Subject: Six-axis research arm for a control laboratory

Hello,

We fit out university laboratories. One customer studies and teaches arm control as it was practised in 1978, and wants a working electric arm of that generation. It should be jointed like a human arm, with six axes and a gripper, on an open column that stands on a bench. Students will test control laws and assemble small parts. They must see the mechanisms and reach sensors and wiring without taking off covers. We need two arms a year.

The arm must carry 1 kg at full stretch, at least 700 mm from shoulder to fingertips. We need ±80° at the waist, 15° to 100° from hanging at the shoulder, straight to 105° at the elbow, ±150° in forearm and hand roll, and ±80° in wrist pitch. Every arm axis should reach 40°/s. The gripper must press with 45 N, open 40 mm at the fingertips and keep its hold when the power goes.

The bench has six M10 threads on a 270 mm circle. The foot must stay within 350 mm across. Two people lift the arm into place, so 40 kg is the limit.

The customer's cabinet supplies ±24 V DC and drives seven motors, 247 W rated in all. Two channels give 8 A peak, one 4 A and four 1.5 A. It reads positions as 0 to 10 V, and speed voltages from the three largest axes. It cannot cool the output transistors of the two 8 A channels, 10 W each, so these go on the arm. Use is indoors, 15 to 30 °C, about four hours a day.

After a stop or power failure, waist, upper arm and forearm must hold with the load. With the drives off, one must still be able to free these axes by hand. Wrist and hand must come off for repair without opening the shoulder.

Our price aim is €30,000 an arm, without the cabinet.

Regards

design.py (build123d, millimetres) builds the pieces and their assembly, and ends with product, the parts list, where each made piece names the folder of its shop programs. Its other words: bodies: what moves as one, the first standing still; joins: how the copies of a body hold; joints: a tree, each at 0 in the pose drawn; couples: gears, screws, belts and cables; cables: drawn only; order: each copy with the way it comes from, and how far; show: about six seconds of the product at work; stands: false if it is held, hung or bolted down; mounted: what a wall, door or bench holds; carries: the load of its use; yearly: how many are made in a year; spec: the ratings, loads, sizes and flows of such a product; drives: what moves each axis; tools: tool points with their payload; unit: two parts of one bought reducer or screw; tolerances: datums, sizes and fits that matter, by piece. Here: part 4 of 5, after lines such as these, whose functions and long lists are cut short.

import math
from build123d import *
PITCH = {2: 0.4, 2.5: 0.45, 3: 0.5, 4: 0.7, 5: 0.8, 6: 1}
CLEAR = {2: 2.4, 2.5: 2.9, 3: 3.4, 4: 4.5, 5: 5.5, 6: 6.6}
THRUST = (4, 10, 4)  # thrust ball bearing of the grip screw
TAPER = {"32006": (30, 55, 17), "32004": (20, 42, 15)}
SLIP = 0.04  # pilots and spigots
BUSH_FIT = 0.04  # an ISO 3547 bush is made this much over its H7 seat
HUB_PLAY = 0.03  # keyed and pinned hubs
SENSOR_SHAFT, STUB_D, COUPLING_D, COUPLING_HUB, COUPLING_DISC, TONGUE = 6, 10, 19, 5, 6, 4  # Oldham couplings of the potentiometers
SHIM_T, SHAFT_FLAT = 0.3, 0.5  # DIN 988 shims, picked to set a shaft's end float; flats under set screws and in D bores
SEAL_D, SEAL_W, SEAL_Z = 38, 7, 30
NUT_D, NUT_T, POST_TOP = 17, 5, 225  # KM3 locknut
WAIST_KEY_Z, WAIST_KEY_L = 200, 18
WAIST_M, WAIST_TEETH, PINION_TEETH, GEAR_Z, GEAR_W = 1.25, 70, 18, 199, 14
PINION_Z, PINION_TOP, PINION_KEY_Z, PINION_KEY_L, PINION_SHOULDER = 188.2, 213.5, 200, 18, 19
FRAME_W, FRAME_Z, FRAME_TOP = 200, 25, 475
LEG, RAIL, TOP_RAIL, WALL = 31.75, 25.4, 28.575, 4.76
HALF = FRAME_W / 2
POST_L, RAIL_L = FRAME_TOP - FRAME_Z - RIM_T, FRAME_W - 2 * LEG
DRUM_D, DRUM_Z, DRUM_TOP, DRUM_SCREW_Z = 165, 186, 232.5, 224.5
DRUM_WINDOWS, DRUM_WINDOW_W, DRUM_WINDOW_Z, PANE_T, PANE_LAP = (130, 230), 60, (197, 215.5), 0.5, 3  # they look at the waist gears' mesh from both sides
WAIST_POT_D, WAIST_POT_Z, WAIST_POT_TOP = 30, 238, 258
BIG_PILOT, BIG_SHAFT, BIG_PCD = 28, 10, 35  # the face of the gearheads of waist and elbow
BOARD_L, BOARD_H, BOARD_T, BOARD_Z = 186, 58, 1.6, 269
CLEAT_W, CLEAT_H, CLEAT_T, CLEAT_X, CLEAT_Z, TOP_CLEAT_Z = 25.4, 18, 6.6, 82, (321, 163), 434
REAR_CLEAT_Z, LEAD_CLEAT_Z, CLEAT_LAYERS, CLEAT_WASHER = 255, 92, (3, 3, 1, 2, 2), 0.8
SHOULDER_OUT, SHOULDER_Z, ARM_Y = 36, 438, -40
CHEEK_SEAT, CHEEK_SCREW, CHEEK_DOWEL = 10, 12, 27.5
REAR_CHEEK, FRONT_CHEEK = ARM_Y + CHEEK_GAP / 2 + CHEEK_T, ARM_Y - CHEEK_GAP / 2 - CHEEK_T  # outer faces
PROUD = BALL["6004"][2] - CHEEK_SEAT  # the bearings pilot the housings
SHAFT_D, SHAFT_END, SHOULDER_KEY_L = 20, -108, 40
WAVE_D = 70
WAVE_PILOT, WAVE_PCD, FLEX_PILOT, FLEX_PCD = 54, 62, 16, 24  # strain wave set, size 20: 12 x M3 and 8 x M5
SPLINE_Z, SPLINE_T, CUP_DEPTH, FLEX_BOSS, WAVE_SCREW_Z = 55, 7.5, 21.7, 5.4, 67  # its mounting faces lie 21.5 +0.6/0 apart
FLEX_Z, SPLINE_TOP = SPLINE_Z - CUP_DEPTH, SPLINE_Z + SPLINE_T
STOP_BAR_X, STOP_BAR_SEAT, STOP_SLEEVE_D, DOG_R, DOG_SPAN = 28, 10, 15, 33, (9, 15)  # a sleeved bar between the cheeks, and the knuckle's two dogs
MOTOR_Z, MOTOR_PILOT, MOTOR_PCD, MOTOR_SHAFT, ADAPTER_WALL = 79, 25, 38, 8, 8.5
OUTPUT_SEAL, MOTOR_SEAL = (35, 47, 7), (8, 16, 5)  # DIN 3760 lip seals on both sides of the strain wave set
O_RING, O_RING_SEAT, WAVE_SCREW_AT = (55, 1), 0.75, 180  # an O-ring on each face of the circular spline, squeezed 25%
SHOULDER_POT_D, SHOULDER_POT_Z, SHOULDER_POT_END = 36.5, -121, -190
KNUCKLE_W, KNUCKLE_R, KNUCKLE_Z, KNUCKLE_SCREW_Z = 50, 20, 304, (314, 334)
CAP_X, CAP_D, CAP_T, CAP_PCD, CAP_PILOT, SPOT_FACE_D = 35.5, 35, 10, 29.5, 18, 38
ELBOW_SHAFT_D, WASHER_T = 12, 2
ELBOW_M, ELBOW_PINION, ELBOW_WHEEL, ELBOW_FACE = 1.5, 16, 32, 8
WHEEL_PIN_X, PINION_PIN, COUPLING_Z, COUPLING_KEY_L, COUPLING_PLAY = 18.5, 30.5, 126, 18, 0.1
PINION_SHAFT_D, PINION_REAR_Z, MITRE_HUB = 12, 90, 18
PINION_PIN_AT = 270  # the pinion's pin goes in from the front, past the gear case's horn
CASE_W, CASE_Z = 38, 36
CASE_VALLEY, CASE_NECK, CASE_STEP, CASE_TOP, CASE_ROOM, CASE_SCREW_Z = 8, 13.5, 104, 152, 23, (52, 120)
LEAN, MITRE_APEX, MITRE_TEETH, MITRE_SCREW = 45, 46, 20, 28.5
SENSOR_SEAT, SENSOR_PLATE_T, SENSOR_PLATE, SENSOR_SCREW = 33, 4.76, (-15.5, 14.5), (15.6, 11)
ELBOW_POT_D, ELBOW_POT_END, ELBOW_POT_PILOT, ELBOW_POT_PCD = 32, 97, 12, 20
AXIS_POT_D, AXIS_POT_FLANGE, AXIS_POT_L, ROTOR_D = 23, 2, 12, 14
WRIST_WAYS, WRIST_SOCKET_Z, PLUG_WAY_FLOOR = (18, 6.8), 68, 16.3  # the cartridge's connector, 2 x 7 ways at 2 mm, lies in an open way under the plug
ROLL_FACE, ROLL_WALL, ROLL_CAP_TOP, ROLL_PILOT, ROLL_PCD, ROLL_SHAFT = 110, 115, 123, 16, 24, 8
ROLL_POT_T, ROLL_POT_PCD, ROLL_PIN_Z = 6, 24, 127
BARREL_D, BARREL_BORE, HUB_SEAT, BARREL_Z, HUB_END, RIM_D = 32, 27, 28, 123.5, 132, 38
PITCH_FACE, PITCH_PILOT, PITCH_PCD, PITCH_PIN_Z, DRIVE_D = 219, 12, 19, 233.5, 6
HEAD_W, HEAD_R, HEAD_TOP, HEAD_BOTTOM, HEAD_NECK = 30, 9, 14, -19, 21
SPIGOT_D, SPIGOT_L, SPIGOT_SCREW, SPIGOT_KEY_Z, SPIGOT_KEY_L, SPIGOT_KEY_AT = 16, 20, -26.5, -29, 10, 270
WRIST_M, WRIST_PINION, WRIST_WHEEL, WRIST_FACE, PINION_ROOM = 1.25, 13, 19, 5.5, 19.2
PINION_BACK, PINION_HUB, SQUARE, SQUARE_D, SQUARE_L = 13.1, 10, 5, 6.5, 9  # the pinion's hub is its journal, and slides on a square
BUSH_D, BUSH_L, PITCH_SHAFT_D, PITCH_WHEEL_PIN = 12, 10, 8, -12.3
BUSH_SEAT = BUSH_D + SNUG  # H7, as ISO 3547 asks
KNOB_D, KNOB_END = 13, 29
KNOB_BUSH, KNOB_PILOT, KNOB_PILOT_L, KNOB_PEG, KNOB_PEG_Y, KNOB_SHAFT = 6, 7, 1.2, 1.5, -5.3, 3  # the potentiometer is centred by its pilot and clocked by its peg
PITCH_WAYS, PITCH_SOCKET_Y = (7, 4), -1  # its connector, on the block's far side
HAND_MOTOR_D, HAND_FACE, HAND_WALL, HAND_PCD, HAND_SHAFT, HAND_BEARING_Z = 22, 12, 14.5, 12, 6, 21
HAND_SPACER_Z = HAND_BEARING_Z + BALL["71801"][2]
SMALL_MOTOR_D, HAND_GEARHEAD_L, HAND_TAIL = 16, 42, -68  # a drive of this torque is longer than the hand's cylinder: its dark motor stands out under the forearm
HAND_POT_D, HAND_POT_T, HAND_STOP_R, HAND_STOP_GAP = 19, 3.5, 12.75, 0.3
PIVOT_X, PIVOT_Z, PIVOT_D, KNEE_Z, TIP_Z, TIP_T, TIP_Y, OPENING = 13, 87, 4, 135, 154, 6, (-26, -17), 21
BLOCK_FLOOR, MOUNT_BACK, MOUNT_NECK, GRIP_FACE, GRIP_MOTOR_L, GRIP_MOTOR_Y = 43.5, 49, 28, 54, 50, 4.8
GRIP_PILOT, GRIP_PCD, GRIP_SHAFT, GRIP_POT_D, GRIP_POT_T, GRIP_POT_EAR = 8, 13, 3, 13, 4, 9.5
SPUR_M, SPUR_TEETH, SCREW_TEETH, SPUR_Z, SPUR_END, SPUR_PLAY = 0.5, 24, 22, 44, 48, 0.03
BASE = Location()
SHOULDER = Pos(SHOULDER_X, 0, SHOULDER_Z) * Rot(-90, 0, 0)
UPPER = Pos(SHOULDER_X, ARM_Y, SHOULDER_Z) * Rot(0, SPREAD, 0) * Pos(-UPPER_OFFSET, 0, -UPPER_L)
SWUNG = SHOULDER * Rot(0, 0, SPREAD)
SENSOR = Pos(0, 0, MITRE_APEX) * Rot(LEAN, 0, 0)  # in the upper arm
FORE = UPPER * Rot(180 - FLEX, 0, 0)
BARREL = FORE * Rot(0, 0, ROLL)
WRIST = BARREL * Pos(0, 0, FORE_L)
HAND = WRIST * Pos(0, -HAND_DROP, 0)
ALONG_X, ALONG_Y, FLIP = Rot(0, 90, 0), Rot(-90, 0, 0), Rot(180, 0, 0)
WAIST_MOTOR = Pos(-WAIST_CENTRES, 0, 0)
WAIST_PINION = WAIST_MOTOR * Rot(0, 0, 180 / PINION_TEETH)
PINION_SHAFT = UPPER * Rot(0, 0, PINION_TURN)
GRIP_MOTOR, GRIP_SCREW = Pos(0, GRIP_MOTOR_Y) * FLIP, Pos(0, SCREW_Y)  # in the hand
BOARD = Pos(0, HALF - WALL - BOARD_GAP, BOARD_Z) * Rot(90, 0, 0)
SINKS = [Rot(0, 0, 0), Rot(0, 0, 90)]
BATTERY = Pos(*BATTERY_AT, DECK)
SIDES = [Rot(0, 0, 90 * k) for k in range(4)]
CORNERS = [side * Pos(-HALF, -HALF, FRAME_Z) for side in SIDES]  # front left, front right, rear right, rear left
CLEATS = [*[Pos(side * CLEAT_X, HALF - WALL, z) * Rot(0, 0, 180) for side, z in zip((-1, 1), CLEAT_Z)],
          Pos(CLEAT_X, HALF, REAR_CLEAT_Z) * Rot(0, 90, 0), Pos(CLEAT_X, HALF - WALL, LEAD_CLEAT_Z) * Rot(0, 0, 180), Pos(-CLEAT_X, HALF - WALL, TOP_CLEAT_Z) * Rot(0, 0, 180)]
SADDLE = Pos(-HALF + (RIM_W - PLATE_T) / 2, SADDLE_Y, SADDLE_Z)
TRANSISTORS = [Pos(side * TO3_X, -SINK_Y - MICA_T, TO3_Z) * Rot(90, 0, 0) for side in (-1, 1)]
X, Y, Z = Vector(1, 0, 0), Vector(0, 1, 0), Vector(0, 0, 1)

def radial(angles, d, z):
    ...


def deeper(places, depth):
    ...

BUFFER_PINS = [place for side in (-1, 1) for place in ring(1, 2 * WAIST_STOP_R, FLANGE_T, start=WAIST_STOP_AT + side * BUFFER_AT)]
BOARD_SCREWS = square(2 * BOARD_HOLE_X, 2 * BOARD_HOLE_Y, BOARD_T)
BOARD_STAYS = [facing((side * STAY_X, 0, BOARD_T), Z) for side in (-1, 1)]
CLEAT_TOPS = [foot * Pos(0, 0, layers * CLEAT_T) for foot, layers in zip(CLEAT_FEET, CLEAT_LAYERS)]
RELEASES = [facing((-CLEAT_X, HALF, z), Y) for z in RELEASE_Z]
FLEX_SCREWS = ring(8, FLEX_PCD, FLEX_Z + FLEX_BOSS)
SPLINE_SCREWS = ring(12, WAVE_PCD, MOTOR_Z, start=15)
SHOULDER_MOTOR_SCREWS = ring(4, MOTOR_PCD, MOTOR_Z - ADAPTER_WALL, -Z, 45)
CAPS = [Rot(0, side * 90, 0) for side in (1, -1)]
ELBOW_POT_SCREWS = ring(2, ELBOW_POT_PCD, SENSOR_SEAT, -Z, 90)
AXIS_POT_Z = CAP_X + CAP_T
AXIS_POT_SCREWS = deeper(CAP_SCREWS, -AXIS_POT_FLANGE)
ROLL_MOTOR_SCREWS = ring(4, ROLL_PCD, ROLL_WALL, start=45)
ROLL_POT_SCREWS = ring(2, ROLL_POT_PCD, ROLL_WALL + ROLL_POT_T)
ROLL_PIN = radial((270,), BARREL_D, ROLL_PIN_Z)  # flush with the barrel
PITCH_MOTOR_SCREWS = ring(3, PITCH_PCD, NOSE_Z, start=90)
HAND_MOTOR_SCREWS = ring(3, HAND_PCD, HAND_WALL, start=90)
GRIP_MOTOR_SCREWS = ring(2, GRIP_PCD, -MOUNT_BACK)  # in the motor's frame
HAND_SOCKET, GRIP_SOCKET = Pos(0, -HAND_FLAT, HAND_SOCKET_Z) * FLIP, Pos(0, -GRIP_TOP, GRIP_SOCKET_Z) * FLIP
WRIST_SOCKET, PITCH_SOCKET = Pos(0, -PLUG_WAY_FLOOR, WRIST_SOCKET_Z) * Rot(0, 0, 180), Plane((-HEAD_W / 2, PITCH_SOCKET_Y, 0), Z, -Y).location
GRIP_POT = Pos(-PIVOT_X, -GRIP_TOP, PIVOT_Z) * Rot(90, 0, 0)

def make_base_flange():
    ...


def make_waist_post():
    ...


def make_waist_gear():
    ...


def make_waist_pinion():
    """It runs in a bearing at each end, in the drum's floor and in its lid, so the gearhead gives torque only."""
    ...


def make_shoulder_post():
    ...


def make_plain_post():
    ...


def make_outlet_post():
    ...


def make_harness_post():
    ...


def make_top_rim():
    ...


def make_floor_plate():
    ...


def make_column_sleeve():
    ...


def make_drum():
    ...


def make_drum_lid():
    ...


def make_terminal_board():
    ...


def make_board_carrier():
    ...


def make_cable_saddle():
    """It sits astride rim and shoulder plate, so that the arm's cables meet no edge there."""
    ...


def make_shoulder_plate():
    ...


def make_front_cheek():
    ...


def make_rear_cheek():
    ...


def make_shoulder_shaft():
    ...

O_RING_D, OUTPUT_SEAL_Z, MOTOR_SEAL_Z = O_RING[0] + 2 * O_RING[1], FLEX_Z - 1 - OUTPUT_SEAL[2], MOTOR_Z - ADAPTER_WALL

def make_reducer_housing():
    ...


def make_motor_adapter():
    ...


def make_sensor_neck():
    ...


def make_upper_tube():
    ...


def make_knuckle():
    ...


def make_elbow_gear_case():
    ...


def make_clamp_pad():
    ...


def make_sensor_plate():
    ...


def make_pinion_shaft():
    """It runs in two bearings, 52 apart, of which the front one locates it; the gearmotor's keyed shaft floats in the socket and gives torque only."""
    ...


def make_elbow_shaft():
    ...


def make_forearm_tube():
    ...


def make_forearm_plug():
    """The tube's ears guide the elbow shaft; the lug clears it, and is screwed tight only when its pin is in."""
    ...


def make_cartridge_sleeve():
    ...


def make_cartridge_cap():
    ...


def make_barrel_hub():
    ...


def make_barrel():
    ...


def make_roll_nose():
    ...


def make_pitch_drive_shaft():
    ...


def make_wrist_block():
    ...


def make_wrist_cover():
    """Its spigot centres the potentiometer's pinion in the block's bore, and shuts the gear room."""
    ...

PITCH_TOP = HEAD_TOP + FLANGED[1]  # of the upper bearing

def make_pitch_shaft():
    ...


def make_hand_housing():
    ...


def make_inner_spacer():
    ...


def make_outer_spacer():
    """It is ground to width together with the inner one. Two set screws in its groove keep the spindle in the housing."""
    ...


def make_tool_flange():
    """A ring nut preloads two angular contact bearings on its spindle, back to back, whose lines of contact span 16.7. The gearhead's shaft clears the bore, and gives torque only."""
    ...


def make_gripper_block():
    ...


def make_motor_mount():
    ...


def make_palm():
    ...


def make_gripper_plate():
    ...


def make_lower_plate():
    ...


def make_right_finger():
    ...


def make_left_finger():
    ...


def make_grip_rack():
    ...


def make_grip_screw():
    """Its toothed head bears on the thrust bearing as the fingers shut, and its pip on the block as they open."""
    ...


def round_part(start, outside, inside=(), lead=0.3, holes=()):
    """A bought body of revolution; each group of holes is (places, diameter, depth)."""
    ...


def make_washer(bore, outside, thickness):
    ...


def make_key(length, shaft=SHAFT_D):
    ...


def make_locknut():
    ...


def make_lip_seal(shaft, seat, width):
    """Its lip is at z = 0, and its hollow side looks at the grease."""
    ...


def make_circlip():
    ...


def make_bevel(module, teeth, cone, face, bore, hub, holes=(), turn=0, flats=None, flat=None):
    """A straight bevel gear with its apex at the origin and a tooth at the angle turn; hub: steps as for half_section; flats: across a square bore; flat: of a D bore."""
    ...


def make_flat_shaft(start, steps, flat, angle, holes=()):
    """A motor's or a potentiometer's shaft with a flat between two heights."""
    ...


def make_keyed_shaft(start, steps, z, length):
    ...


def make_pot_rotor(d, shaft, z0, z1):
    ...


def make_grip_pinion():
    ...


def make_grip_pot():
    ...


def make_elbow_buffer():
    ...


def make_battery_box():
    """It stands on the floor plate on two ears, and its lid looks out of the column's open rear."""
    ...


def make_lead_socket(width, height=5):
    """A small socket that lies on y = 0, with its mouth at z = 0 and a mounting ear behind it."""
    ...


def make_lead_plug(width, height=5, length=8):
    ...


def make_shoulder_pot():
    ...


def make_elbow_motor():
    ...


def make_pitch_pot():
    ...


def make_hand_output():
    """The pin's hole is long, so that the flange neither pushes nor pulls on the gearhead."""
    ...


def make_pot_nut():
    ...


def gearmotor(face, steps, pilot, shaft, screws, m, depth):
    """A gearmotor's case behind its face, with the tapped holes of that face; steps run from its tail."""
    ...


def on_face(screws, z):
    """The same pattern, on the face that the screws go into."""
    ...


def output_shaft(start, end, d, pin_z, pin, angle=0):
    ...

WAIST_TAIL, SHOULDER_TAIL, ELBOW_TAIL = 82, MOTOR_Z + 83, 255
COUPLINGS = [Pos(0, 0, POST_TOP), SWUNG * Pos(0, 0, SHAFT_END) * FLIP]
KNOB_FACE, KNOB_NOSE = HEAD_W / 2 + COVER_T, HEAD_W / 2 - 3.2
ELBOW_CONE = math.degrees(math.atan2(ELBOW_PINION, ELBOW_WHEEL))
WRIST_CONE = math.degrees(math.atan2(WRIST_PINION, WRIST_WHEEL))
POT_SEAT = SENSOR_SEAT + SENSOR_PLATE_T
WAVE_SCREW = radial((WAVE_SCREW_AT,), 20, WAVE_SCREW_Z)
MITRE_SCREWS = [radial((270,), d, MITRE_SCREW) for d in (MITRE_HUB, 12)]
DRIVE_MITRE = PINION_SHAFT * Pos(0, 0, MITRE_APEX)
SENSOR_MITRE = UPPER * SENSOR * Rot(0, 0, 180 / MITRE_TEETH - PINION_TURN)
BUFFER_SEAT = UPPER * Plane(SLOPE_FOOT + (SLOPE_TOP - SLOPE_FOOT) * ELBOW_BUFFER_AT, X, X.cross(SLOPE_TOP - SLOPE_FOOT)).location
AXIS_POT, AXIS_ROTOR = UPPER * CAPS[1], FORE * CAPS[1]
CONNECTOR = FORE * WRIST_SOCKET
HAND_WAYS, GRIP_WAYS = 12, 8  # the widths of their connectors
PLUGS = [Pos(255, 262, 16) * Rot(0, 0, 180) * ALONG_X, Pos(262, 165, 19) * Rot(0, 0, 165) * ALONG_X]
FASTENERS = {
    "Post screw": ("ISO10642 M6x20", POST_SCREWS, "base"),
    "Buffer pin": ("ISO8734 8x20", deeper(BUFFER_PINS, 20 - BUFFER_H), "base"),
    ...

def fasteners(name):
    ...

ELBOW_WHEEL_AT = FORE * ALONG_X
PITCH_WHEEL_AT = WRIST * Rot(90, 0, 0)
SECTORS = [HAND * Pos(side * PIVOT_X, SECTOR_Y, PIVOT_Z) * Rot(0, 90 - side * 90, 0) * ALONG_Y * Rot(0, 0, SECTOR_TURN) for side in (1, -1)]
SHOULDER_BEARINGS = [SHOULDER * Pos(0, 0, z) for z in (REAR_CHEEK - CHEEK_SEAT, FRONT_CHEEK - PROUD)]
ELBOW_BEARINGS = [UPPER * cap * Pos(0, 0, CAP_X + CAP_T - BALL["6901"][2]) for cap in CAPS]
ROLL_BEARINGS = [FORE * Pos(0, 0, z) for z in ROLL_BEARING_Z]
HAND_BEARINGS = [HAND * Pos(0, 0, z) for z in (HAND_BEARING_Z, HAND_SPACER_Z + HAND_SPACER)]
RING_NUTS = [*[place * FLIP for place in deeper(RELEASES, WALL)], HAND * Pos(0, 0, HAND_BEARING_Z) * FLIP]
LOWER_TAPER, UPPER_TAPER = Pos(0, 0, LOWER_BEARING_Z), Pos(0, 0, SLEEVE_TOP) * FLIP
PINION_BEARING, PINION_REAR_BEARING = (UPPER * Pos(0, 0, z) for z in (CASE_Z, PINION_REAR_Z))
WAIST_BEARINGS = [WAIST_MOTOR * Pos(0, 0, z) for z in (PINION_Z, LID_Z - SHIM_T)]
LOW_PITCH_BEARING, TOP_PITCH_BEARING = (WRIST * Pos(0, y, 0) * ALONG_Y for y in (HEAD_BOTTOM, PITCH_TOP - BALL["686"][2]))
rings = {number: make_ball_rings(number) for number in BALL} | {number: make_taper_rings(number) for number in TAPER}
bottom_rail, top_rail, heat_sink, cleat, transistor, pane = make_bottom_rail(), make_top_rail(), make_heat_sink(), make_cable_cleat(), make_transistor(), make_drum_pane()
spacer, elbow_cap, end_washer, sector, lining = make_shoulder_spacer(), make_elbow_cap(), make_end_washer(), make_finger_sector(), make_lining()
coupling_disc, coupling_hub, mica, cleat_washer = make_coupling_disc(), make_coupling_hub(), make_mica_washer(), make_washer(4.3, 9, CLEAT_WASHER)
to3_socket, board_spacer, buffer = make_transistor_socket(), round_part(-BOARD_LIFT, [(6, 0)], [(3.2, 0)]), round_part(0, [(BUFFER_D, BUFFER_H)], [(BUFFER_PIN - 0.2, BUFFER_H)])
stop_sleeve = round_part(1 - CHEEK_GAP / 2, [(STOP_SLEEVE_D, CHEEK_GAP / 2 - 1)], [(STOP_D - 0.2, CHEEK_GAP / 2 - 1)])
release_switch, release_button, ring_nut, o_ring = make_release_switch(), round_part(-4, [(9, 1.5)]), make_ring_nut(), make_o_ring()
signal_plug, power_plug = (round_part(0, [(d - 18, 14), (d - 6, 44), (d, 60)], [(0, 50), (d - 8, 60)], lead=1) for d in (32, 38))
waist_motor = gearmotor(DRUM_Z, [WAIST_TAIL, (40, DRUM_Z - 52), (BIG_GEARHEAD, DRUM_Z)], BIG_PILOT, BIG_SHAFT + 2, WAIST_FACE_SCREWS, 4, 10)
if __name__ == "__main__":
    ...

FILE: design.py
    shoulder_motor = round_part(MOTOR_Z - 2, [(MOTOR_PILOT, MOTOR_Z), (52, SHOULDER_TAIL)], [(MOTOR_SHAFT + 0.4, MOTOR_Z + 12), (30.6, SHOULDER_TAIL - 12), (MOTOR_SHAFT + 0.4, SHOULDER_TAIL)],
                                holes=[(on_face(SHOULDER_MOTOR_SCREWS, MOTOR_Z), 4, 9)])
    armature = make_flat_shaft(SPLINE_Z, [(MOTOR_SHAFT, MOTOR_Z + 13), (30, SHOULDER_TAIL - 13), (MOTOR_SHAFT, SHOULDER_TAIL + 34)], (SPLINE_Z, MOTOR_SEAL_Z - 0.8), WAVE_SCREW_AT)
    flexspline = round_part(FLEX_Z, [(50.6, SPLINE_TOP - 1)], [(FLEX_PILOT, FLEX_Z + FLEX_BOSS), (49.6, SPLINE_TOP - 1)], holes=[(FLEX_SCREWS, CLEAR[5], FLEX_BOSS)])
    circular_spline = round_part(SPLINE_Z - 3, [(WAVE_PILOT, SPLINE_Z), (WAVE_D, SPLINE_TOP), (WAVE_PILOT, SPLINE_TOP + 3)], [(51, SPLINE_TOP + 3)], holes=[(SPLINE_SCREWS, CLEAR[3], MOTOR_Z - SPLINE_Z)])
    wave_generator = round_part(SPLINE_Z + 0.5, [(49.2, SPLINE_TOP - 1), (20, MOTOR_SEAL_Z - 1)], [(MOTOR_SHAFT, MOTOR_SEAL_Z - 1)], holes=[(WAVE_SCREW, 3, 8)])
    elbow_pot = round_part(POT_SEAT - 2, [(ELBOW_POT_PILOT, POT_SEAT), (27, POT_SEAT + 24), (ELBOW_POT_D, ELBOW_POT_END - 18), (ELBOW_POT_D - 2, ELBOW_POT_END - 16), (ELBOW_POT_D, ELBOW_POT_END)],
                           [(SENSOR_SHAFT + 0.2, POT_SEAT + 12), (0, ELBOW_POT_END)], 0.8, [(on_face(ELBOW_POT_SCREWS, POT_SEAT), 2.5, 7)])
    elbow_pinion = make_bevel(ELBOW_M, ELBOW_PINION, ELBOW_CONE, ELBOW_FACE, BIG_SHAFT, [(18, CASE_Z - 1), (16, CASE_Z - SHIM_T)], [(radial((PINION_PIN_AT,), 18, PINION_PIN), 3, 18)])
    elbow_wheel = make_bevel(ELBOW_M, ELBOW_WHEEL, 90 - ELBOW_CONE, ELBOW_FACE, ELBOW_SHAFT_D + HUB_PLAY, [(24, WHEEL_PIN_X + 3.4)], [(radial((90,), 24, WHEEL_PIN_X), 4, 24)])
    axis_pot = round_part(AXIS_POT_Z, [(CAP_D, AXIS_POT_Z + AXIS_POT_FLANGE), (AXIS_POT_D, AXIS_POT_Z + AXIS_POT_L)], [(18, AXIS_POT_Z + WASHER_T + 0.5), (ROTOR_D + 0.4, AXIS_POT_Z + AXIS_POT_L)],
                          holes=[(AXIS_POT_SCREWS, CLEAR[3], AXIS_POT_FLANGE)])
    drive_mitre = make_bevel(1, MITRE_TEETH, LEAN / 2, 5, PINION_SHAFT_D + HUB_PLAY, [(MITRE_HUB, MITRE_SCREW + 3)], [(MITRE_SCREWS[0], 3, 5)])

    sensor_mitre = make_bevel(1, MITRE_TEETH, LEAN / 2, 5, SENSOR_SHAFT, [(12, MITRE_SCREW + 3)], [(MITRE_SCREWS[1], 3, 5)])
    pitch_pinion = make_bevel(WRIST_M, WRIST_PINION, WRIST_CONE, WRIST_FACE, SQUARE_D + 0.1, [(BUSH_D + 0.6, PINION_BACK - 0.05), (PINION_HUB - SLIP, PINION_BACK + BUSH_L - 0.2)], turn=-90, flats=SQUARE)
    pot_pinion = make_bevel(1, WRIST_PINION, WRIST_CONE, 2.6, KNOB_SHAFT + HUB_PLAY, [(7, KNOB_NOSE - 0.4)], turn=90, flat=(KNOB_SHAFT + HUB_PLAY) / 2 - SHAFT_FLAT)  # the same cone, cut off nearer its apex
    pitch_wheel = make_bevel(WRIST_M, WRIST_WHEEL, 90 - WRIST_CONE, WRIST_FACE, PITCH_SHAFT_D, [(16, -HEAD_BOTTOM - 4)], [(radial((0,), 16, -PITCH_WHEEL_PIN), 2.5, 16)], turn=90)
    roll_motor = gearmotor(ROLL_FACE, [ROLL_FACE - 82, (26, ROLL_FACE - 43), (32, ROLL_FACE)], ROLL_PILOT, ROLL_SHAFT, ROLL_MOTOR_SCREWS, 2.5, 6)
    roll_pot = round_part(ROLL_WALL, [(30, ROLL_WALL + ROLL_POT_T)], [(ROTOR_D + 0.4, ROLL_WALL + ROLL_POT_T)], holes=[(ROLL_POT_SCREWS, CLEAR[2], ROLL_POT_T)])
    pitch_motor = gearmotor(PITCH_FACE, [PITCH_FACE - 84, (22, PITCH_FACE - 37), (26, PITCH_FACE)], PITCH_PILOT, DRIVE_D, PITCH_MOTOR_SCREWS, 2.5, 7)
    hand_motor = gearmotor(HAND_FACE, [HAND_TAIL, (SMALL_MOTOR_D, HAND_FACE - HAND_GEARHEAD_L), (HAND_MOTOR_D, HAND_FACE)], 0, HAND_SHAFT, HAND_MOTOR_SCREWS, 2, 4.5)
    grip_motor = gearmotor(-GRIP_FACE, [-GRIP_FACE - GRIP_MOTOR_L, (SMALL_MOTOR_D, -GRIP_FACE)], GRIP_PILOT, GRIP_SHAFT, GRIP_MOTOR_SCREWS, 2, 4)

    assembly = Compound(children=[
        BASE * make_base_flange(),  # Base flange-1
        BASE * make_waist_post(),  # Waist post-1
        BASE * make_waist_gear(),  # Waist gear-1
        Pos(0, 0, WAIST_KEY_Z) * make_key(WAIST_KEY_L),  # Waist key-1
        Pos(0, 0, GEAR_Z + GEAR_W) * make_locknut(),  # Locknut-1
        LOWER_TAPER * rings["32006"][0],  # 32006 cone-1
        LOWER_TAPER * rings["32006"][1],  # 32006 cup-1
        UPPER_TAPER * rings["32004"][0],  # 32004 cone-1
        UPPER_TAPER * rings["32004"][1],  # 32004 cup-1
        BASE * round_part(SEAL_Z, [(TAPER["32006"][1] + 0.2, SEAL_Z + SEAL_W)], [(SEAL_D - 0.8, SEAL_Z + 2), (48, SEAL_Z + SEAL_W)]),  # Lip seal-1
        *[place * buffer for place in BUFFER_PINS],  # Waist buffer
        PLUGS[0] * signal_plug,  # Controller plug-1
        PLUGS[1] * power_plug,  # Power plug-1
        CORNERS[0] * make_shoulder_post(),  # Shoulder post-1
        CORNERS[1] * make_plain_post(),  # Plain post-1
        CORNERS[2] * make_outlet_post(),  # Outlet post-1
        CORNERS[3] * make_harness_post(),  # Harness post-1
        *[side * Pos(0, -HALF, FRAME_Z) * bottom_rail for side in SIDES],  # Bottom rail
        *[side * Pos(0, -HALF + WALL / 2, FRAME_Z + POST_L - TOP_RAIL / 2) * top_rail for side in SIDES],  # Top rail
        Pos(0, 0, FRAME_Z + POST_L) * make_top_rim(),  # Top rim-1
        BASE * make_floor_plate(),  # Floor plate-1
        BASE * make_column_sleeve(),  # Column sleeve-1
        BASE * make_drum(),  # Drum-1
        *[Rot(0, 0, angle) * pane for angle in DRUM_WINDOWS],  # Drum pane
        BASE * make_drum_lid(),  # Drum lid-1
        WAIST_MOTOR * waist_motor,  # Waist gearmotor-1
        WAIST_MOTOR * round_part(WAIST_TAIL - 18, [(38, WAIST_TAIL)]),  # Waist brake-1
        WAIST_MOTOR * round_part(WAIST_TAIL - 32, [(28, WAIST_TAIL - 18)]),  # Waist tachometer-1
        WAIST_PINION * make_keyed_shaft(DRUM_Z - 11.8, [(BIG_SHAFT + 2, PINION_Z - 0.5), (BIG_SHAFT, PINION_TOP - 0.5)], PINION_KEY_Z, PINION_KEY_L),  # Waist output-1
        WAIST_PINION * Pos(0, 0, PINION_KEY_Z) * make_key(PINION_KEY_L, BIG_SHAFT),  # Pinion key-1
        *[place * rings["6803"][0] for place in WAIST_BEARINGS],  # 6803 inner ring
        *[place * rings["6803"][1] for place in WAIST_BEARINGS],  # 6803 outer ring
        WAIST_PINION * make_waist_pinion(),  # Waist pinion-1
        BASE * round_part(WAIST_POT_Z, [(WAIST_POT_D, WAIST_POT_TOP)], [(SENSOR_SHAFT + 0.2, WAIST_POT_Z + 12), (0, WAIST_POT_TOP)], 0.8),  # Waist potentiometer-1
        BASE * make_flat_shaft(POST_TOP + COUPLING_DISC, [(SENSOR_SHAFT, WAIST_POT_Z + 11.8)], (POST_TOP, WAIST_POT_Z - 1), 0),  # Waist pot shaft-1
        *[place * coupling_disc for place in COUPLINGS],  # Coupling disc
        *[place * coupling_hub for place in COUPLINGS],  # Coupling hub
        *[sink * heat_sink for sink in SINKS],  # Heat sink
        BATTERY * make_battery_box(),  # Battery box-1
        *[sink * TRANSISTORS[0] * transistor for sink in SINKS],  # NPN transistor
        *[sink * TRANSISTORS[1] * transistor for sink in SINKS],  # PNP transistor
        *[sink * place * mica for sink in SINKS for place in TRANSISTORS],  # Mica washer
        *[sink * place * to3_socket for sink in SINKS for place in TRANSISTORS],  # Transistor socket
        BOARD * make_terminal_board(),  # Terminal board-1
        *[BOARD * place * board_spacer for place in deeper(BOARD_SCREWS + BOARD_STAYS, BOARD_T)],  # Board spacer
        BOARD * make_board_carrier(),  # Board carrier-1
        *[CLEATS[stack] * Pos(0, k * CLEAT_T) * cleat for stack in (0, 1, 2, 4) for k in range(CLEAT_LAYERS[stack])],  # Cable cleat
        *[CLEATS[3] * Pos(0, k * CLEAT_T) * cleat for k in range(CLEAT_LAYERS[3])],  # Lead cleat
        *[place * cleat_washer for place in CLEAT_TOPS],  # Cleat washer
        *[place * release_switch for place in RELEASES],  # Release switch
        *[place * release_button for place in RELEASES],  # Release button
        *[place * ring_nut for place in RING_NUTS],  # Ring nut
        SADDLE * make_cable_saddle(),  # Cable saddle-1
        BASE * make_shoulder_plate(),  # Shoulder plate-1
        SHOULDER * make_front_cheek(),  # Front cheek-1
        SHOULDER * make_rear_cheek(),  # Rear cheek-1
        SHOULDER * Pos(STOP_BAR_X, 0, ARM_Y) * stop_sleeve,  # Stop sleeve-1
        *[place * rings["6004"][0] for place in SHOULDER_BEARINGS],  # 6004 inner ring
        *[place * rings["6004"][1] for place in SHOULDER_BEARINGS],  # 6004 outer ring
        SWUNG * make_shoulder_shaft(),  # Shoulder shaft-1
        SWUNG * Pos(0, 0, ARM_Y) * make_key(SHOULDER_KEY_L),  # Shoulder key-1
        *[SWUNG * Pos(0, 0, z) * spacer for z in (ARM_Y + KNUCKLE_W / 2, FRONT_CHEEK + CHEEK_SEAT)],  # Shoulder spacer
        SWUNG * Pos(0, 0, FRONT_CHEEK - PROUD - 1.2) * make_circlip(),  # Circlip-1
        SHOULDER * make_reducer_housing(),  # Reducer housing-1
        SHOULDER * Pos(0, 0, OUTPUT_SEAL_Z) * make_lip_seal(*OUTPUT_SEAL),  # Output seal-1
        SHOULDER * Pos(0, 0, MOTOR_SEAL_Z + MOTOR_SEAL[2]) * FLIP * make_lip_seal(*MOTOR_SEAL),  # Motor seal-1
        *[SHOULDER * Pos(0, 0, z) * o_ring for z in (SPLINE_Z - O_RING_SEAT / 2, SPLINE_TOP + O_RING_SEAT / 2)],  # Spline O-ring
        SWUNG * flexspline,  # Flexspline-1
        SHOULDER * circular_spline,  # Circular spline-1
        SHOULDER * wave_generator,  # Wave generator-1
        SHOULDER * make_motor_adapter(),  # Motor adapter-1
        SHOULDER * shoulder_motor,  # Shoulder motor-1
        SHOULDER * round_part(SHOULDER_TAIL, [(45, SHOULDER_TAIL + 21)], [(MOTOR_SHAFT + 0.4, SHOULDER_TAIL + 21)]),  # Shoulder brake-1
        SHOULDER * round_part(SHOULDER_TAIL + 21, [(32, SHOULDER_TAIL + 38)], [(MOTOR_SHAFT + 0.4, SHOULDER_TAIL + 35), (0, SHOULDER_TAIL + 38)]),  # Shoulder tachometer-1
        SHOULDER * armature,  # Shoulder armature-1
        SHOULDER * make_sensor_neck(),  # Sensor neck-1
        SHOULDER * make_shoulder_pot(),  # Shoulder potentiometer-1
        SWUNG * make_flat_shaft(SHOULDER_POT_Z - 19.8, [(SENSOR_SHAFT, SHAFT_END - COUPLING_DISC)], (SHOULDER_POT_Z + 1, SHAFT_END), 0),  # Shoulder pot shaft-1
        UPPER * make_knuckle(),  # Knuckle-1
        UPPER * make_upper_tube(),  # Upper tube-1
        UPPER * make_elbow_gear_case(),  # Elbow gear case-1
        BUFFER_SEAT * make_elbow_buffer(),  # Elbow buffer-1
        UPPER * make_clamp_pad(),  # Clamp pad-1
        UPPER * make_elbow_motor(),  # Elbow gearmotor-1
        UPPER * round_part(ELBOW_TAIL, [(36, ELBOW_TAIL + 16)]),  # Elbow brake-1
        UPPER * round_part(ELBOW_TAIL + 16, [(26, ELBOW_TAIL + 28)]),  # Elbow tachometer-1
        PINION_SHAFT * make_keyed_shaft(COUPLING_Z - 11, [(BIG_SHAFT, CASE_TOP + 12), (20, CASE_TOP + 19.9)], COUPLING_Z, COUPLING_KEY_L),  # Elbow output-1
        PINION_SHAFT * Pos(0, 0, COUPLING_Z) * make_key(COUPLING_KEY_L, BIG_SHAFT),  # Coupling key-1
        PINION_SHAFT * make_pinion_shaft(),  # Pinion shaft-1
        PINION_BEARING * rings["6001"][0],  # 6001 inner ring-1
        PINION_BEARING * rings["6001"][1],  # 6001 outer ring-1
        PINION_REAR_BEARING * rings["6801"][0],  # 6801 inner ring-1
        PINION_REAR_BEARING * rings["6801"][1],  # 6801 outer ring-1
        PINION_SHAFT * elbow_pinion,  # Elbow pinion-1
        PINION_SHAFT * Pos(0, 0, CASE_Z - SHIM_T) * make_washer(10.1, 16, SHIM_T),  # Pinion shim-1
        DRIVE_MITRE * drive_mitre,  # Drive mitre gear-1
        SENSOR_MITRE * sensor_mitre,  # Sensor mitre gear-1
        UPPER * SENSOR * make_sensor_plate(),  # Sensor plate-1
        UPPER * SENSOR * elbow_pot,  # Elbow potentiometer-1
        SENSOR_MITRE * make_flat_shaft(20.5, [(SENSOR_SHAFT, POT_SEAT + 11.8)], (20.5, SENSOR_SEAT), 270),  # Elbow pot shaft-1
        *[UPPER * cap * elbow_cap for cap in CAPS],  # Elbow cap
        *[place * rings["6901"][0] for place in ELBOW_BEARINGS],  # 6901 inner ring
        *[place * rings["6901"][1] for place in ELBOW_BEARINGS],  # 6901 outer ring
        ELBOW_WHEEL_AT * make_elbow_shaft(),  # Elbow shaft-1
        ELBOW_WHEEL_AT * elbow_wheel,  # Elbow wheel-1
        *[FORE * cap * Pos(0, 0, CAP_X + CAP_T) * end_washer for cap in CAPS],  # End washer
        *[FORE * cap * Pos(0, 0, CAP_X + CAP_T - SHIM_T) * make_washer(5.1, 9.9, SHIM_T) for cap in CAPS],  # Elbow shim
        AXIS_POT * axis_pot,  # Elbow axis potentiometer-1
        AXIS_ROTOR * round_part(AXIS_POT_Z + WASHER_T, [(ROTOR_D, AXIS_POT_Z + AXIS_POT_L)], [(5.1, AXIS_POT_Z + AXIS_POT_L)]),  # Axis pot rotor-1
        FORE * make_forearm_tube(),  # Forearm tube-1
        FORE * make_forearm_plug(),  # Forearm plug-1
        FORE * make_cartridge_sleeve(),  # Cartridge sleeve-1
        FORE * make_cartridge_cap(),  # Cartridge cap-1
        FORE * roll_motor,  # Roll gearmotor-1
        BARREL * make_flat_shaft(ROLL_FACE - 11.8, [(ROLL_SHAFT, HUB_END - 0.5)], (ROLL_WALL, HUB_END), 0, [(ROLL_PIN, 3, BARREL_D)]),  # Roll output-1
        CONNECTOR * make_lead_socket(*WRIST_WAYS),  # Wrist socket-1
        CONNECTOR * Pos(0, WRIST_WAYS[1] / 2) * make_lead_plug(*WRIST_WAYS),  # Wrist plug-1
        FORE * roll_pot,  # Roll potentiometer-1
        BARREL * make_pot_rotor(ROTOR_D, ROLL_SHAFT, ROLL_WALL, ROLL_WALL + ROLL_POT_T),  # Roll pot rotor-1
        BARREL * make_barrel_hub(),  # Barrel hub-1
        BARREL * make_barrel(),  # Barrel-1
        *[place * rings["6807"][0] for place in ROLL_BEARINGS],  # 6807 inner ring
        *[place * rings["6807"][1] for place in ROLL_BEARINGS],  # 6807 outer ring
        BARREL * make_roll_nose(),  # Roll nose-1
        BARREL * pitch_motor,  # Pitch gearmotor-1
        BARREL * output_shaft(PITCH_FACE - 11.8, PITCH_PIN_Z + 3.5, DRIVE_D, PITCH_PIN_Z, 2.5),  # Pitch output-1
        BARREL * make_pitch_drive_shaft(),  # Pitch drive shaft-1
        WRIST * make_wrist_block(),  # Wrist block-1
        WRIST * Pos(0, 0, SPIGOT_KEY_Z) * Rot(0, 0, SPIGOT_KEY_AT) * make_key(SPIGOT_KEY_L, SPIGOT_D),  # Spigot key-1
        WRIST * round_part(-PINION_BACK - BUSH_L, [(BUSH_SEAT + BUSH_FIT, -PINION_BACK)], [(PINION_HUB, -PINION_BACK)]),  # Pinion bush-1
        WRIST * Rot(0, 180, 0) * pitch_pinion,  # Pitch pinion-1
        WRIST * pot_pinion,  # Pitch pot pinion-1
        WRIST * make_wrist_cover(),  # Wrist cover-1
        WRIST * make_pitch_pot(),  # Pitch potentiometer-1
        WRIST * Pos(0, 0, HEAD_W / 2) * FLIP * make_pot_nut(),  # Pitch pot nut-1
        WRIST * make_flat_shaft(7.8, [(KNOB_SHAFT, KNOB_END)], (7.8, KNOB_NOSE - 0.4), 0),  # Pitch pot shaft-1
        WRIST * PITCH_SOCKET * make_lead_socket(*PITCH_WAYS),  # Pitch socket-1
        WRIST * PITCH_SOCKET * Pos(0, PITCH_WAYS[1] / 2) * make_lead_plug(*PITCH_WAYS),  # Pitch plug-1
        PITCH_WHEEL_AT * pitch_wheel,  # Pitch wheel-1
        WRIST * ALONG_Y * make_pitch_shaft(),  # Pitch shaft-1
        LOW_PITCH_BEARING * rings["6704"][0],  # 6704 inner ring-1
        LOW_PITCH_BEARING * rings["6704"][1],  # 6704 outer ring-1
        TOP_PITCH_BEARING * rings["686"][0],  # 686 inner ring-1
        TOP_PITCH_BEARING * rings["686"][1],  # 686 outer ring-1
        WRIST * ALONG_Y * Pos(0, 0, PITCH_TOP - SHIM_T) * make_washer(3.1, 5.9, SHIM_T),  # Pitch shim-1
        WRIST * ALONG_Y * Pos(0, 0, PITCH_TOP) * make_washer(3.2, 7, 0.5),  # Pitch washer-1
        HAND * make_hand_housing(),  # Hand housing-1
        HAND * hand_motor,  # Hand gearmotor-1
        HAND * make_hand_output(),  # Hand output-1
        HAND * round_part(HAND_WALL, [(HAND_POT_D, HAND_WALL + HAND_POT_T)], [(10.4, HAND_WALL + HAND_POT_T)]),  # Hand potentiometer-1
        HAND * make_pot_rotor(10, HAND_SHAFT, HAND_WALL + 0.2, HAND_WALL + HAND_POT_T),  # Hand pot rotor-1
        HAND * HAND_SOCKET * make_lead_socket(HAND_WAYS),  # Hand socket-1
        HAND * HAND_SOCKET * Pos(0, 2.5) * make_lead_plug(HAND_WAYS),  # Hand plug-1
        *[place * rings["71801"][0] for place in HAND_BEARINGS],  # 71801 inner ring
        *[place * rings["71801"][1] for place in HAND_BEARINGS],  # 71801 outer ring
        HAND * Pos(0, 0, HAND_SPACER_Z) * make_inner_spacer(),  # Inner spacer-1
        HAND * Pos(0, 0, HAND_SPACER_Z) * make_outer_spacer(),  # Outer spacer-1
        HAND * make_tool_flange(),  # Tool flange-1
        HAND * make_gripper_block(),  # Gripper block-1
        HAND * make_motor_mount(),  # Motor mount-1
        HAND * make_palm(),  # Palm-1
        HAND * make_gripper_plate(),  # Gripper plate-1
        HAND * make_lower_plate(),  # Lower plate-1
        HAND * GRIP_MOTOR * grip_motor,  # Grip gearmotor-1
        HAND * GRIP_MOTOR * make_flat_shaft(-GRIP_FACE - 11.8, [(GRIP_SHAFT, -SPUR_Z)], (-MOUNT_BACK, -SPUR_Z), 0),  # Grip output-1
        HAND * GRIP_MOTOR * make_grip_pinion(),  # Grip pinion-1
        HAND * GRIP_SCREW * make_grip_screw(),  # Grip screw-1
        HAND * GRIP_SCREW * round_part(SPUR_END, [(THRUST[1] - 0.2, SPUR_END + THRUST[2] / 2)], [(THRUST[0], SPUR_END + THRUST[2] / 2)]),  # Thrust shaft ring-1
        HAND * GRIP_SCREW * round_part(SPUR_END + THRUST[2] / 2, [(THRUST[1], SPUR_END + THRUST[2])], [(THRUST[0] + 0.2, SPUR_END + THRUST[2])]),  # Thrust seat ring-1
        HAND * make_grip_rack(),  # Grip rack-1
        *[place * sector for place in SECTORS],  # Finger sector
        *[HAND * Pos(0, sum(TIP_Y) / 2) * Rot(0, 0, turn) * lining for turn in (0, 180)],  # Finger lining
        HAND * GRIP_POT * make_grip_pot(),  # Grip potentiometer-1
        HAND * GRIP_POT * round_part(0.2, [(2 * PIVOT_D, GRIP_POT_T)], [(PIVOT_D + HUB_PLAY, GRIP_POT_T)]),  # Grip pot rotor-1
        HAND * GRIP_SOCKET * make_lead_socket(GRIP_WAYS),  # Gripper socket-1
        HAND * GRIP_SOCKET * Pos(0, 2.5) * make_lead_plug(GRIP_WAYS),  # Gripper plug-1
        HAND * make_right_finger(),  # Right finger-1
        HAND * make_left_finger(),  # Left finger-1
        *fasteners("Post screw"),  # Post screw
        *fasteners("Buffer pin"),  # Buffer pin
        *fasteners("Waist stop pin"),  # Waist stop pin
        *fasteners("Floor screw"),  # Floor screw
        *fasteners("Sleeve screw"),  # Sleeve screw
        *fasteners("Drum screw"),  # Drum screw
        *fasteners("Waist motor screw"),  # Waist motor screw
        *fasteners("Waist coupling screw"),  # Waist coupling screw
        *fasteners("Shoulder coupling screw"),  # Shoulder coupling screw
        *fasteners("Lid screw"),  # Lid screw
        *fasteners("Hub set screw"),  # Hub set screw
        *fasteners("Heat sink screw"),  # Heat sink screw
        *fasteners("Battery screw"),  # Battery screw
        *fasteners("Transistor screw"),  # Transistor screw
        *fasteners("Earth screw"),  # Earth screw
        *fasteners("Earth nut"),  # Earth nut
        *fasteners("Board screw"),  # Board screw
        *fasteners("Stay screw"),  # Stay screw
        *fasteners("Cleat screw"),  # Cleat screw
        *fasteners("Rear cleat screw"),  # Rear cleat screw
        *fasteners("Lead cleat screw"),  # Lead cleat screw
        *fasteners("Lead cleat nut"),  # Lead cleat nut
        *fasteners("Top cleat screw"),  # Top cleat screw
        *fasteners("Saddle screw"),  # Saddle screw
        *fasteners("Plate screw"),  # Plate screw
        *fasteners("Rear cheek screw"),  # Rear cheek screw
        *fasteners("Rear cheek dowel"),  # Rear cheek dowel
        *fasteners("Front cheek screw"),  # Front cheek screw
        *fasteners("Front cheek dowel"),  # Front cheek dowel
        *fasteners("Stop bar"),  # Stop bar
        *fasteners("Housing screw"),  # Housing screw
        *fasteners("Flexspline screw"),  # Flexspline screw
        *fasteners("Spline screw"),  # Spline screw
        *fasteners("Shoulder motor screw"),  # Shoulder motor screw
        *fasteners("Wave generator set screw"),  # Wave generator set screw
        *fasteners("Grease plug"),  # Grease plug
        *fasteners("Neck screw"),  # Neck screw
        *fasteners("Collar set screw"),  # Collar set screw
        *fasteners("Knuckle screw"),  # Knuckle screw
        *fasteners("Gear case screw"),  # Gear case screw
        *fasteners("Gear case dowel"),  # Gear case dowel
        *fasteners("Pad screw"),  # Pad screw
        *fasteners("Elbow motor screw"),  # Elbow motor screw
        *fasteners("Elbow cap screw"),  # Elbow cap screw
        *fasteners("Axis pot screw"),  # Axis pot screw
        *fasteners("Sensor plate screw"),  # Sensor plate screw
        *fasteners("Elbow pot screw"),  # Elbow pot screw
        *fasteners("Elbow pinion pin"),  # Elbow pinion pin
        *fasteners("Drive mitre set screw"),  # Drive mitre set screw
        *fasteners("Sensor mitre set screw"),  # Sensor mitre set screw
        *fasteners("Elbow pin"),  # Elbow pin
        *fasteners("Elbow shaft screw"),  # Elbow shaft screw
        *fasteners("Axis rotor screw"),  # Axis rotor screw
        *fasteners("Plug screw"),  # Plug screw
        *fasteners("Wrist socket screw"),  # Wrist socket screw
        *fasteners("Mouth screw"),  # Mouth screw
        *fasteners("Cartridge screw"),  # Cartridge screw
        *fasteners("Roll motor screw"),  # Roll motor screw
        *fasteners("Roll pot screw"),  # Roll pot screw
        *fasteners("Roll stop pin"),  # Roll stop pin
        *fasteners("Barrel stop pin"),  # Barrel stop pin
        *fasteners("Roll pin"),  # Roll pin
        *fasteners("Pitch motor screw"),  # Pitch motor screw
        *fasteners("Nose screw"),  # Nose screw
        *fasteners("Nose dowel"),  # Nose dowel
        *fasteners("Spigot screw"),  # Spigot screw
        *fasteners("Wrist cover screw"),  # Wrist cover screw

        *fasteners("Pitch socket screw"),  # Pitch socket screw
        *fasteners("Wrist grease screw"),  # Wrist grease screw
        *fasteners("Pitch coupling pin"),  # Pitch coupling pin
        *fasteners("Pitch wheel pin"),  # Pitch wheel pin
        *fasteners("Pitch foot screw"),  # Pitch foot screw
        *fasteners("Pitch foot dowel"),  # Pitch foot dowel
        *fasteners("Pitch shaft screw"),  # Pitch shaft screw
        *fasteners("Hand motor screw"),  # Hand motor screw
        *fasteners("Hand pot set screw"),  # Hand pot set screw
        *fasteners("Spacer set screw"),  # Spacer set screw
        *fasteners("Hand socket screw"),  # Hand socket screw
        *fasteners("Hand stop pin"),  # Hand stop pin
        *fasteners("Tool stop pin"),  # Tool stop pin
        *fasteners("Tool flange pin"),  # Tool flange pin
        *fasteners("Gripper screw"),  # Gripper screw
        *fasteners("Grip motor screw"),  # Grip motor screw
        *fasteners("Grip grease screw"),  # Grip grease screw
        *fasteners("Upper mount dowel"),  # Upper mount dowel
        *fasteners("Lower mount dowel"),  # Lower mount dowel
        *fasteners("Ear screw"),  # Ear screw
        *fasteners("Block screw"),  # Block screw
        *fasteners("Mount screw"),  # Mount screw
        *fasteners("Palm screw"),  # Palm screw
        *fasteners("Right finger pin"),  # Right finger pin
        *fasteners("Left finger pin"),  # Left finger pin
    ])


# ================================================================ product
def point(frame, x=0, y=0, z=0):
    return [round(v, 3) for v in (frame * Pos(x, y, z)).position]


def way(frame, direction):
    return [round(v, 6) + 0.0 for v in (frame * Pos(direction)).position - frame.position]


def copies(name, count=1):
    return [f"{name}-{k + 1}" for k in range(count)]


def named(text):
    """Copies from a list such as "Drum, Top rail*4, Elbow cap-2"."""
    items = [item.strip().partition("*") for item in text.split(",")]
    return [c for name, _, count in items for c in ([name] if name[-2] == "-" or name[0] == "@" else copies(name, int(count or 1)))]


def put(text, frame=BASE, direction=Z, travel=60):
    return {"put": named(text), "from": way(frame, direction), "travel": travel}


def fasten(name, which=None, travel=None):
    """A step for each direction from which these screws, nuts or pins go in."""
    standard, places, _ = FASTENERS[name]
    length, steps = float((standard.split("x") + ["4"])[1]), {}
    for k in which or range(len(places)):
        steps.setdefault(tuple(way(places[k], Z)), []).append(f"{name}-{k + 1}")
    return [{"put": names, "from": list(direction), "travel": travel or length + 4} for direction, names in steps.items()]


def group(name, first, *steps):
    return {"group": name, "steps": [{"put": named(first)}, *steps]}


def bearing(number, k=1):
    return f"{number} inner ring-{k}, {number} outer ring-{k}"


def made(material, finish, *names):
    return {name: {"folder": name.lower().replace(" ", "_"), "material": material, "finish": finish} for name in names}


def female(places, m, depth):
    return [{"male": False, "d": m, "pitch": PITCH[m], "from": point(place), "to": point(place, z=-depth)} for place in places]


def bought(name, *parts):
    """The parts of one bought unit: (piece, finish, grams) and, where screws go in, its threads."""
    return {piece: {"bought": name, "finish": finish, "grams": grams, **({"threads": threads[0]} if threads else {})} for piece, finish, grams, *threads in parts}


def gear(name, piece, grams):
    return {piece: {"bought": name + ", case-hardened to 60 HRC and lapped", "finish": BRIGHT, "material": "case-hardening steel 16MnCr5", "grams": grams}}


def rubber(name, piece, material, grams):
    return {piece: {"bought": name, "finish": "black rubber", "material": material, "grams": grams}}


def fastener(name, standard):
    if standard.startswith("ISO8734"):
        return {"bought": f"hardened dowel pin ISO 8734 {standard.split()[1]}", "finish": BRIGHT, "material": "bearing steel 100Cr6"}
    return {"bought": standard, "finish": BRIGHT if standard.startswith("ISO2338") else "blackened steel" if name in BLACK_SCREWS else "zinc steel"}


def cable(d, finish, *legs):
    """Each leg is (body, frame, points); a point is (x, y, z), with the cable's direction after it where that is fixed."""
    stops = [(body, frame, p) for body, frame, points in legs for p in points]
    spots = [Vector(point(frame, *p[:3])) for _, frame, p in stops]
    through = []
    for k, (body, frame, p) in enumerate(stops):
        before, after = ((b - a).normalized() if (b - a).length else Vector() for a, b in ((spots[max(k - 1, 0)], spots[k]), (spots[k], spots[min(k + 1, len(spots) - 1)])))
        through.append([body, list(spots[k]), way(frame, p[3]) if len(p) > 3 else way(BASE, (before + after).normalized())])
    return {"d": d, "finish": finish, "through": through}


def hinge(name, on, moves, frame, at, axis, limits=None):
    return {"name": name, "type": "hinge", "on": on, "moves": moves, "at": point(frame, *at), "axis": way(frame, axis), **({"range": limits} if limits else {})}


ALU, STEEL, SHAFTING, ALLOY = "aluminium 6061-T6", "mild steel S235", "steel C45", "alloy steel 42CrMo4"
PALE, BRIGHT, BLACK, FRAME_PAINT = "aluminium", "steel", "#17171a paint", "#9b9aa3 paint"
BLACK_SCREWS = ("Neck screw", "Pad screw", "Housing screw", "Plate screw", "Sleeve screw", "Spline screw", "Flexspline screw", "Spigot screw", "Wrist cover screw", "Hub set screw")
BODIES = {
    "base": "Base flange, Waist post, Waist gear, Waist key, Locknut, 32006 cone, 32004 cone, Waist pot shaft, Coupling disc-1, Coupling hub-1, Waist buffer*2,"
            "Controller plug, Power plug",  # the plugs sit in the controller's cabinet, which stands still
    "column": "Shoulder post, Plain post, Outlet post, Harness post, Bottom rail*4, Top rail*4, Top rim, Floor plate, Column sleeve, 32006 cup, 32004 cup, Lip seal, Drum, Drum pane*2, Drum lid, Battery box, 6803 outer ring*2,"
              "Waist gearmotor, Waist brake, Waist tachometer, Waist potentiometer, Heat sink*2, NPN transistor*2, PNP transistor*2, Mica washer*4, Transistor socket*4,"
              "Terminal board, Board carrier, Board spacer*6, Cable cleat*9, Lead cleat*2, Cleat washer*5, Cable saddle, Shoulder plate, Stop sleeve,"
              "Release switch*3, Release button*3, Ring nut*3, Output seal, Motor seal, Spline O-ring*2,"
              "Front cheek, Rear cheek, 6004 outer ring*2, Reducer housing, Circular spline, Motor adapter, Shoulder motor, Shoulder brake, Shoulder tachometer, Sensor neck, Shoulder potentiometer",
    "waist pinion": "Waist output, Waist pinion, Pinion key, 6803 inner ring*2",
    "shoulder rotor": "Shoulder armature, Wave generator",
    "upper arm": "Shoulder shaft, Shoulder key, Shoulder spacer*2, 6004 inner ring*2, Circlip, Flexspline, Shoulder pot shaft, Coupling disc-2, Coupling hub-2, Knuckle, Upper tube, Elbow gear case, Clamp pad, Elbow gearmotor,"
                 "Elbow brake, Elbow tachometer, 6001 outer ring, 6801 outer ring, Sensor plate, Elbow potentiometer, Elbow cap*2, 6901 outer ring*2, Elbow axis potentiometer, Elbow buffer",
    "elbow pinion": "Elbow output, Coupling key, Pinion shaft, 6001 inner ring, 6801 inner ring, Pinion shim, Elbow pinion, Drive mitre gear",
    "elbow sensor": "Sensor mitre gear, Elbow pot shaft",
    "forearm": "Elbow shaft, Elbow wheel, 6901 inner ring*2, End washer*2, Elbow shim*2, Axis pot rotor, Forearm tube, Forearm plug, Cartridge sleeve, Cartridge cap, Roll gearmotor, Roll potentiometer,"
               "Wrist socket, Wrist plug, 6807 outer ring*2",
    "wrist": "Roll output, Roll pot rotor, Barrel hub, Barrel, 6807 inner ring*2, Roll nose, Pitch gearmotor, Wrist block, Spigot key, Pinion bush, Wrist cover, Pitch potentiometer, Pitch pot nut, 6704 outer ring, 686 outer ring,"
             "Pitch socket, Pitch plug",
    "pitch pinion": "Pitch output, Pitch drive shaft, Pitch pinion",
    "pitch sensor": "Pitch pot pinion, Pitch pot shaft",
    "hand": "Pitch wheel, Pitch shaft, 6704 inner ring, 686 inner ring, Pitch shim, Pitch washer, Hand housing, Hand gearmotor, Hand potentiometer, Hand socket, Hand plug, 71801 outer ring*2, Outer spacer",
    "gripper": "Hand output, Hand pot rotor, 71801 inner ring*2, Inner spacer, Ring nut-4, Tool flange, Gripper block, Motor mount, Palm, Gripper plate, Lower plate, Grip gearmotor, Thrust seat ring, Grip potentiometer, Gripper socket, Gripper plug",
    "grip pinion": "Grip output, Grip pinion",
    "grip screw": "Grip screw, Thrust shaft ring",
    "grip rack": "Grip rack",
    "right finger": "Right finger, Finger sector-1, Finger lining-1",
    "left finger": "Left finger, Finger sector-2, Finger lining-2, Grip pot rotor",
}
POSTS = ["Shoulder post-1", "Plain post-1", "Outlet post-1", "Harness post-1"]
SEATS = [("32006 cone", "Waist post"), ("32006 cup", "Column sleeve"), ("32004 cup", "Column sleeve"), ("Lip seal", "Column sleeve"),
         ("Buffer pin*2", "Base flange"), ("Waist buffer-1", "Buffer pin-1"), ("Waist buffer-2", "Buffer pin-2"), ("Waist stop pin", "Floor plate"),
         ("6803 inner ring*2", "Waist pinion"), ("6803 outer ring-1", "Drum"), ("6803 outer ring-2", "Drum lid"),
         ("6004 inner ring*2", "Shoulder shaft"), ("6004 outer ring-1, Rear cheek dowel*2, Stop bar", "Rear cheek"), ("6004 outer ring-2, Front cheek dowel", "Front cheek"), ("Stop sleeve", "Stop bar"),
         ("Output seal", "Reducer housing"), ("Motor seal", "Motor adapter"),
         ("6001 inner ring, 6801 inner ring, Elbow pinion pin", "Pinion shaft"), ("6001 outer ring, 6801 outer ring, Gear case dowel", "Elbow gear case"), ("6901 inner ring*2, Elbow pin*2", "Elbow shaft"),
         ("6901 outer ring-1", "Elbow cap-1"), ("6901 outer ring-2", "Elbow cap-2"), ("Roll pin", "Barrel hub"),
         ("6807 inner ring-1, Nose dowel, Barrel stop pin", "Barrel"), ("6807 inner ring-2", "Roll nose"), ("6807 outer ring*2, Roll stop pin", "Cartridge sleeve"), ("Pitch coupling pin", "Pitch drive shaft"),
         ("6704 inner ring, 686 inner ring, Pitch wheel pin", "Pitch shaft"), ("6704 outer ring, 686 outer ring, Pinion bush", "Wrist block"),
         ("71801 outer ring*2, Pitch foot dowel*2, Hand stop pin", "Hand housing"), ("71801 inner ring*2, Tool flange pin, Tool stop pin", "Tool flange"),
         ("Upper mount dowel*2, Lower mount dowel*2", "Motor mount"), ("Right finger pin", "Right finger"), ("Left finger pin", "Left finger")]
GLUED = [("Drum pane-1", "Drum"), ("Drum pane-2", "Drum"), ("Elbow buffer", "Elbow gear case"), ("Finger lining-1", "Right finger"), ("Finger lining-2", "Left finger"),  # contact adhesive
         ("Pitch pot pinion", "Pitch pot shaft"), ("Grip pinion", "Grip output"), ("Grip pot rotor", "Left finger pin")]  # retaining compound; flats carry the pinions' torque

ORDER = [
    group("foot", "Base flange", put("Waist post", travel=30), *fasten("Post screw"), *fasten("Buffer pin"), put("Waist buffer*2", travel=15)),
    {"put": ["@foot"]},
    group("column", "Shoulder post",
          put("Bottom rail-1, Top rail-1", BASE, -Y), put("Plain post", BASE, X), put("Bottom rail-2, Top rail-2", BASE, X), put("Outlet post", BASE, Y),
          put("Bottom rail-3, Top rail-3", BASE, Y), put("Harness post", BASE, -X), put("Bottom rail-4, Top rail-4", BASE, -X), put("Top rim"),
          put("Floor plate", travel=460), *fasten("Floor screw"), *fasten("Waist stop pin"),
          group("sleeve", "Column sleeve", put("32004 cup"), put("32006 cup, 32006 cone", BASE, -Z), put("Lip seal", BASE, -Z)),
          put("@sleeve", travel=460), *fasten("Sleeve screw")),
    put("@column", travel=230),
    put("32004 cone", travel=320), put("Waist key", BASE, X, 110),
    *[step for k, sink in enumerate(SINKS) for step in (
        group(f"output stage {k + 1}", f"Heat sink-{k + 1}", put(f"Transistor socket-{2 * k + 1}, Transistor socket-{2 * k + 2}", sink, Y, 10),
              put(f"Mica washer-{2 * k + 1}, Mica washer-{2 * k + 2}", sink, -Y, 10), put(f"NPN transistor-{k + 1}, PNP transistor-{k + 1}", sink, -Y, 20),
              *fasten("Transistor screw", range(4 * k, 4 * k + 4)), *fasten("Earth screw", [k]), *fasten("Earth nut", [k], 12)),
        put(f"@output stage {k + 1}", travel=460))],
    *fasten("Heat sink screw"), put("Battery box", travel=460), *fasten("Battery screw"),
    group("waist motor", "Waist gearmotor, Waist brake, Waist tachometer, Waist output", put("Pinion key", WAIST_PINION, X, 10)),
    group("drum", "Drum", *[put(f"Drum pane-{k + 1}", Rot(0, 0, angle), X, 10) for k, angle in enumerate(DRUM_WINDOWS)], put(bearing("6803"), BASE, -Z, 12), put("Waist pinion", travel=50), put("@waist motor", BASE, -Z, 40), *fasten("Waist motor screw")),
    put("@drum", travel=440), *fasten("Drum screw"), put("Waist gear", travel=300), put("Locknut", travel=280),
    put(bearing("6803", 2), travel=270), put("Coupling disc-1", travel=260), *fasten("Waist coupling screw", [0]),
    group("waist sensor", "Waist potentiometer, Waist pot shaft", put("Coupling hub-1", BASE, -Z, 12), *fasten("Waist coupling screw", [1])),
    put("Drum lid", travel=270), *fasten("Lid screw"), put("@waist sensor", travel=270), *fasten("Hub set screw"),
    group("board", "Board carrier", put("Board spacer*6", BOARD, Z, 10), put("Terminal board", BOARD, Z, 10), *fasten("Stay screw")),
    {"put": ["@board"], "path": [[0, -10, 0], [0, 0, 250]]}, *fasten("Board screw", travel=60),
    *[put(f"Cable cleat-{k + 1}, Cable cleat-{k + 4}", BASE, -Y, 40) for k in range(3)], put("Cleat washer-1, Cleat washer-2", BASE, -Y, 10), *fasten("Cleat screw"),
    put("Cable cleat-7", BASE, Y, 20), put("Cleat washer-3", BASE, Y, 10), *fasten("Rear cleat screw"),
    *[{"put": [name], "path": [[-30, 0, 0], [0, 50, 0]]} for name in named("Lead cleat*2, Cleat washer-4")], *fasten("Lead cleat screw"),
    {"put": ["Lead cleat nut-1"], "path": [[0, -9, 0], [-30, 0, 0], [0, 60, 0]]},
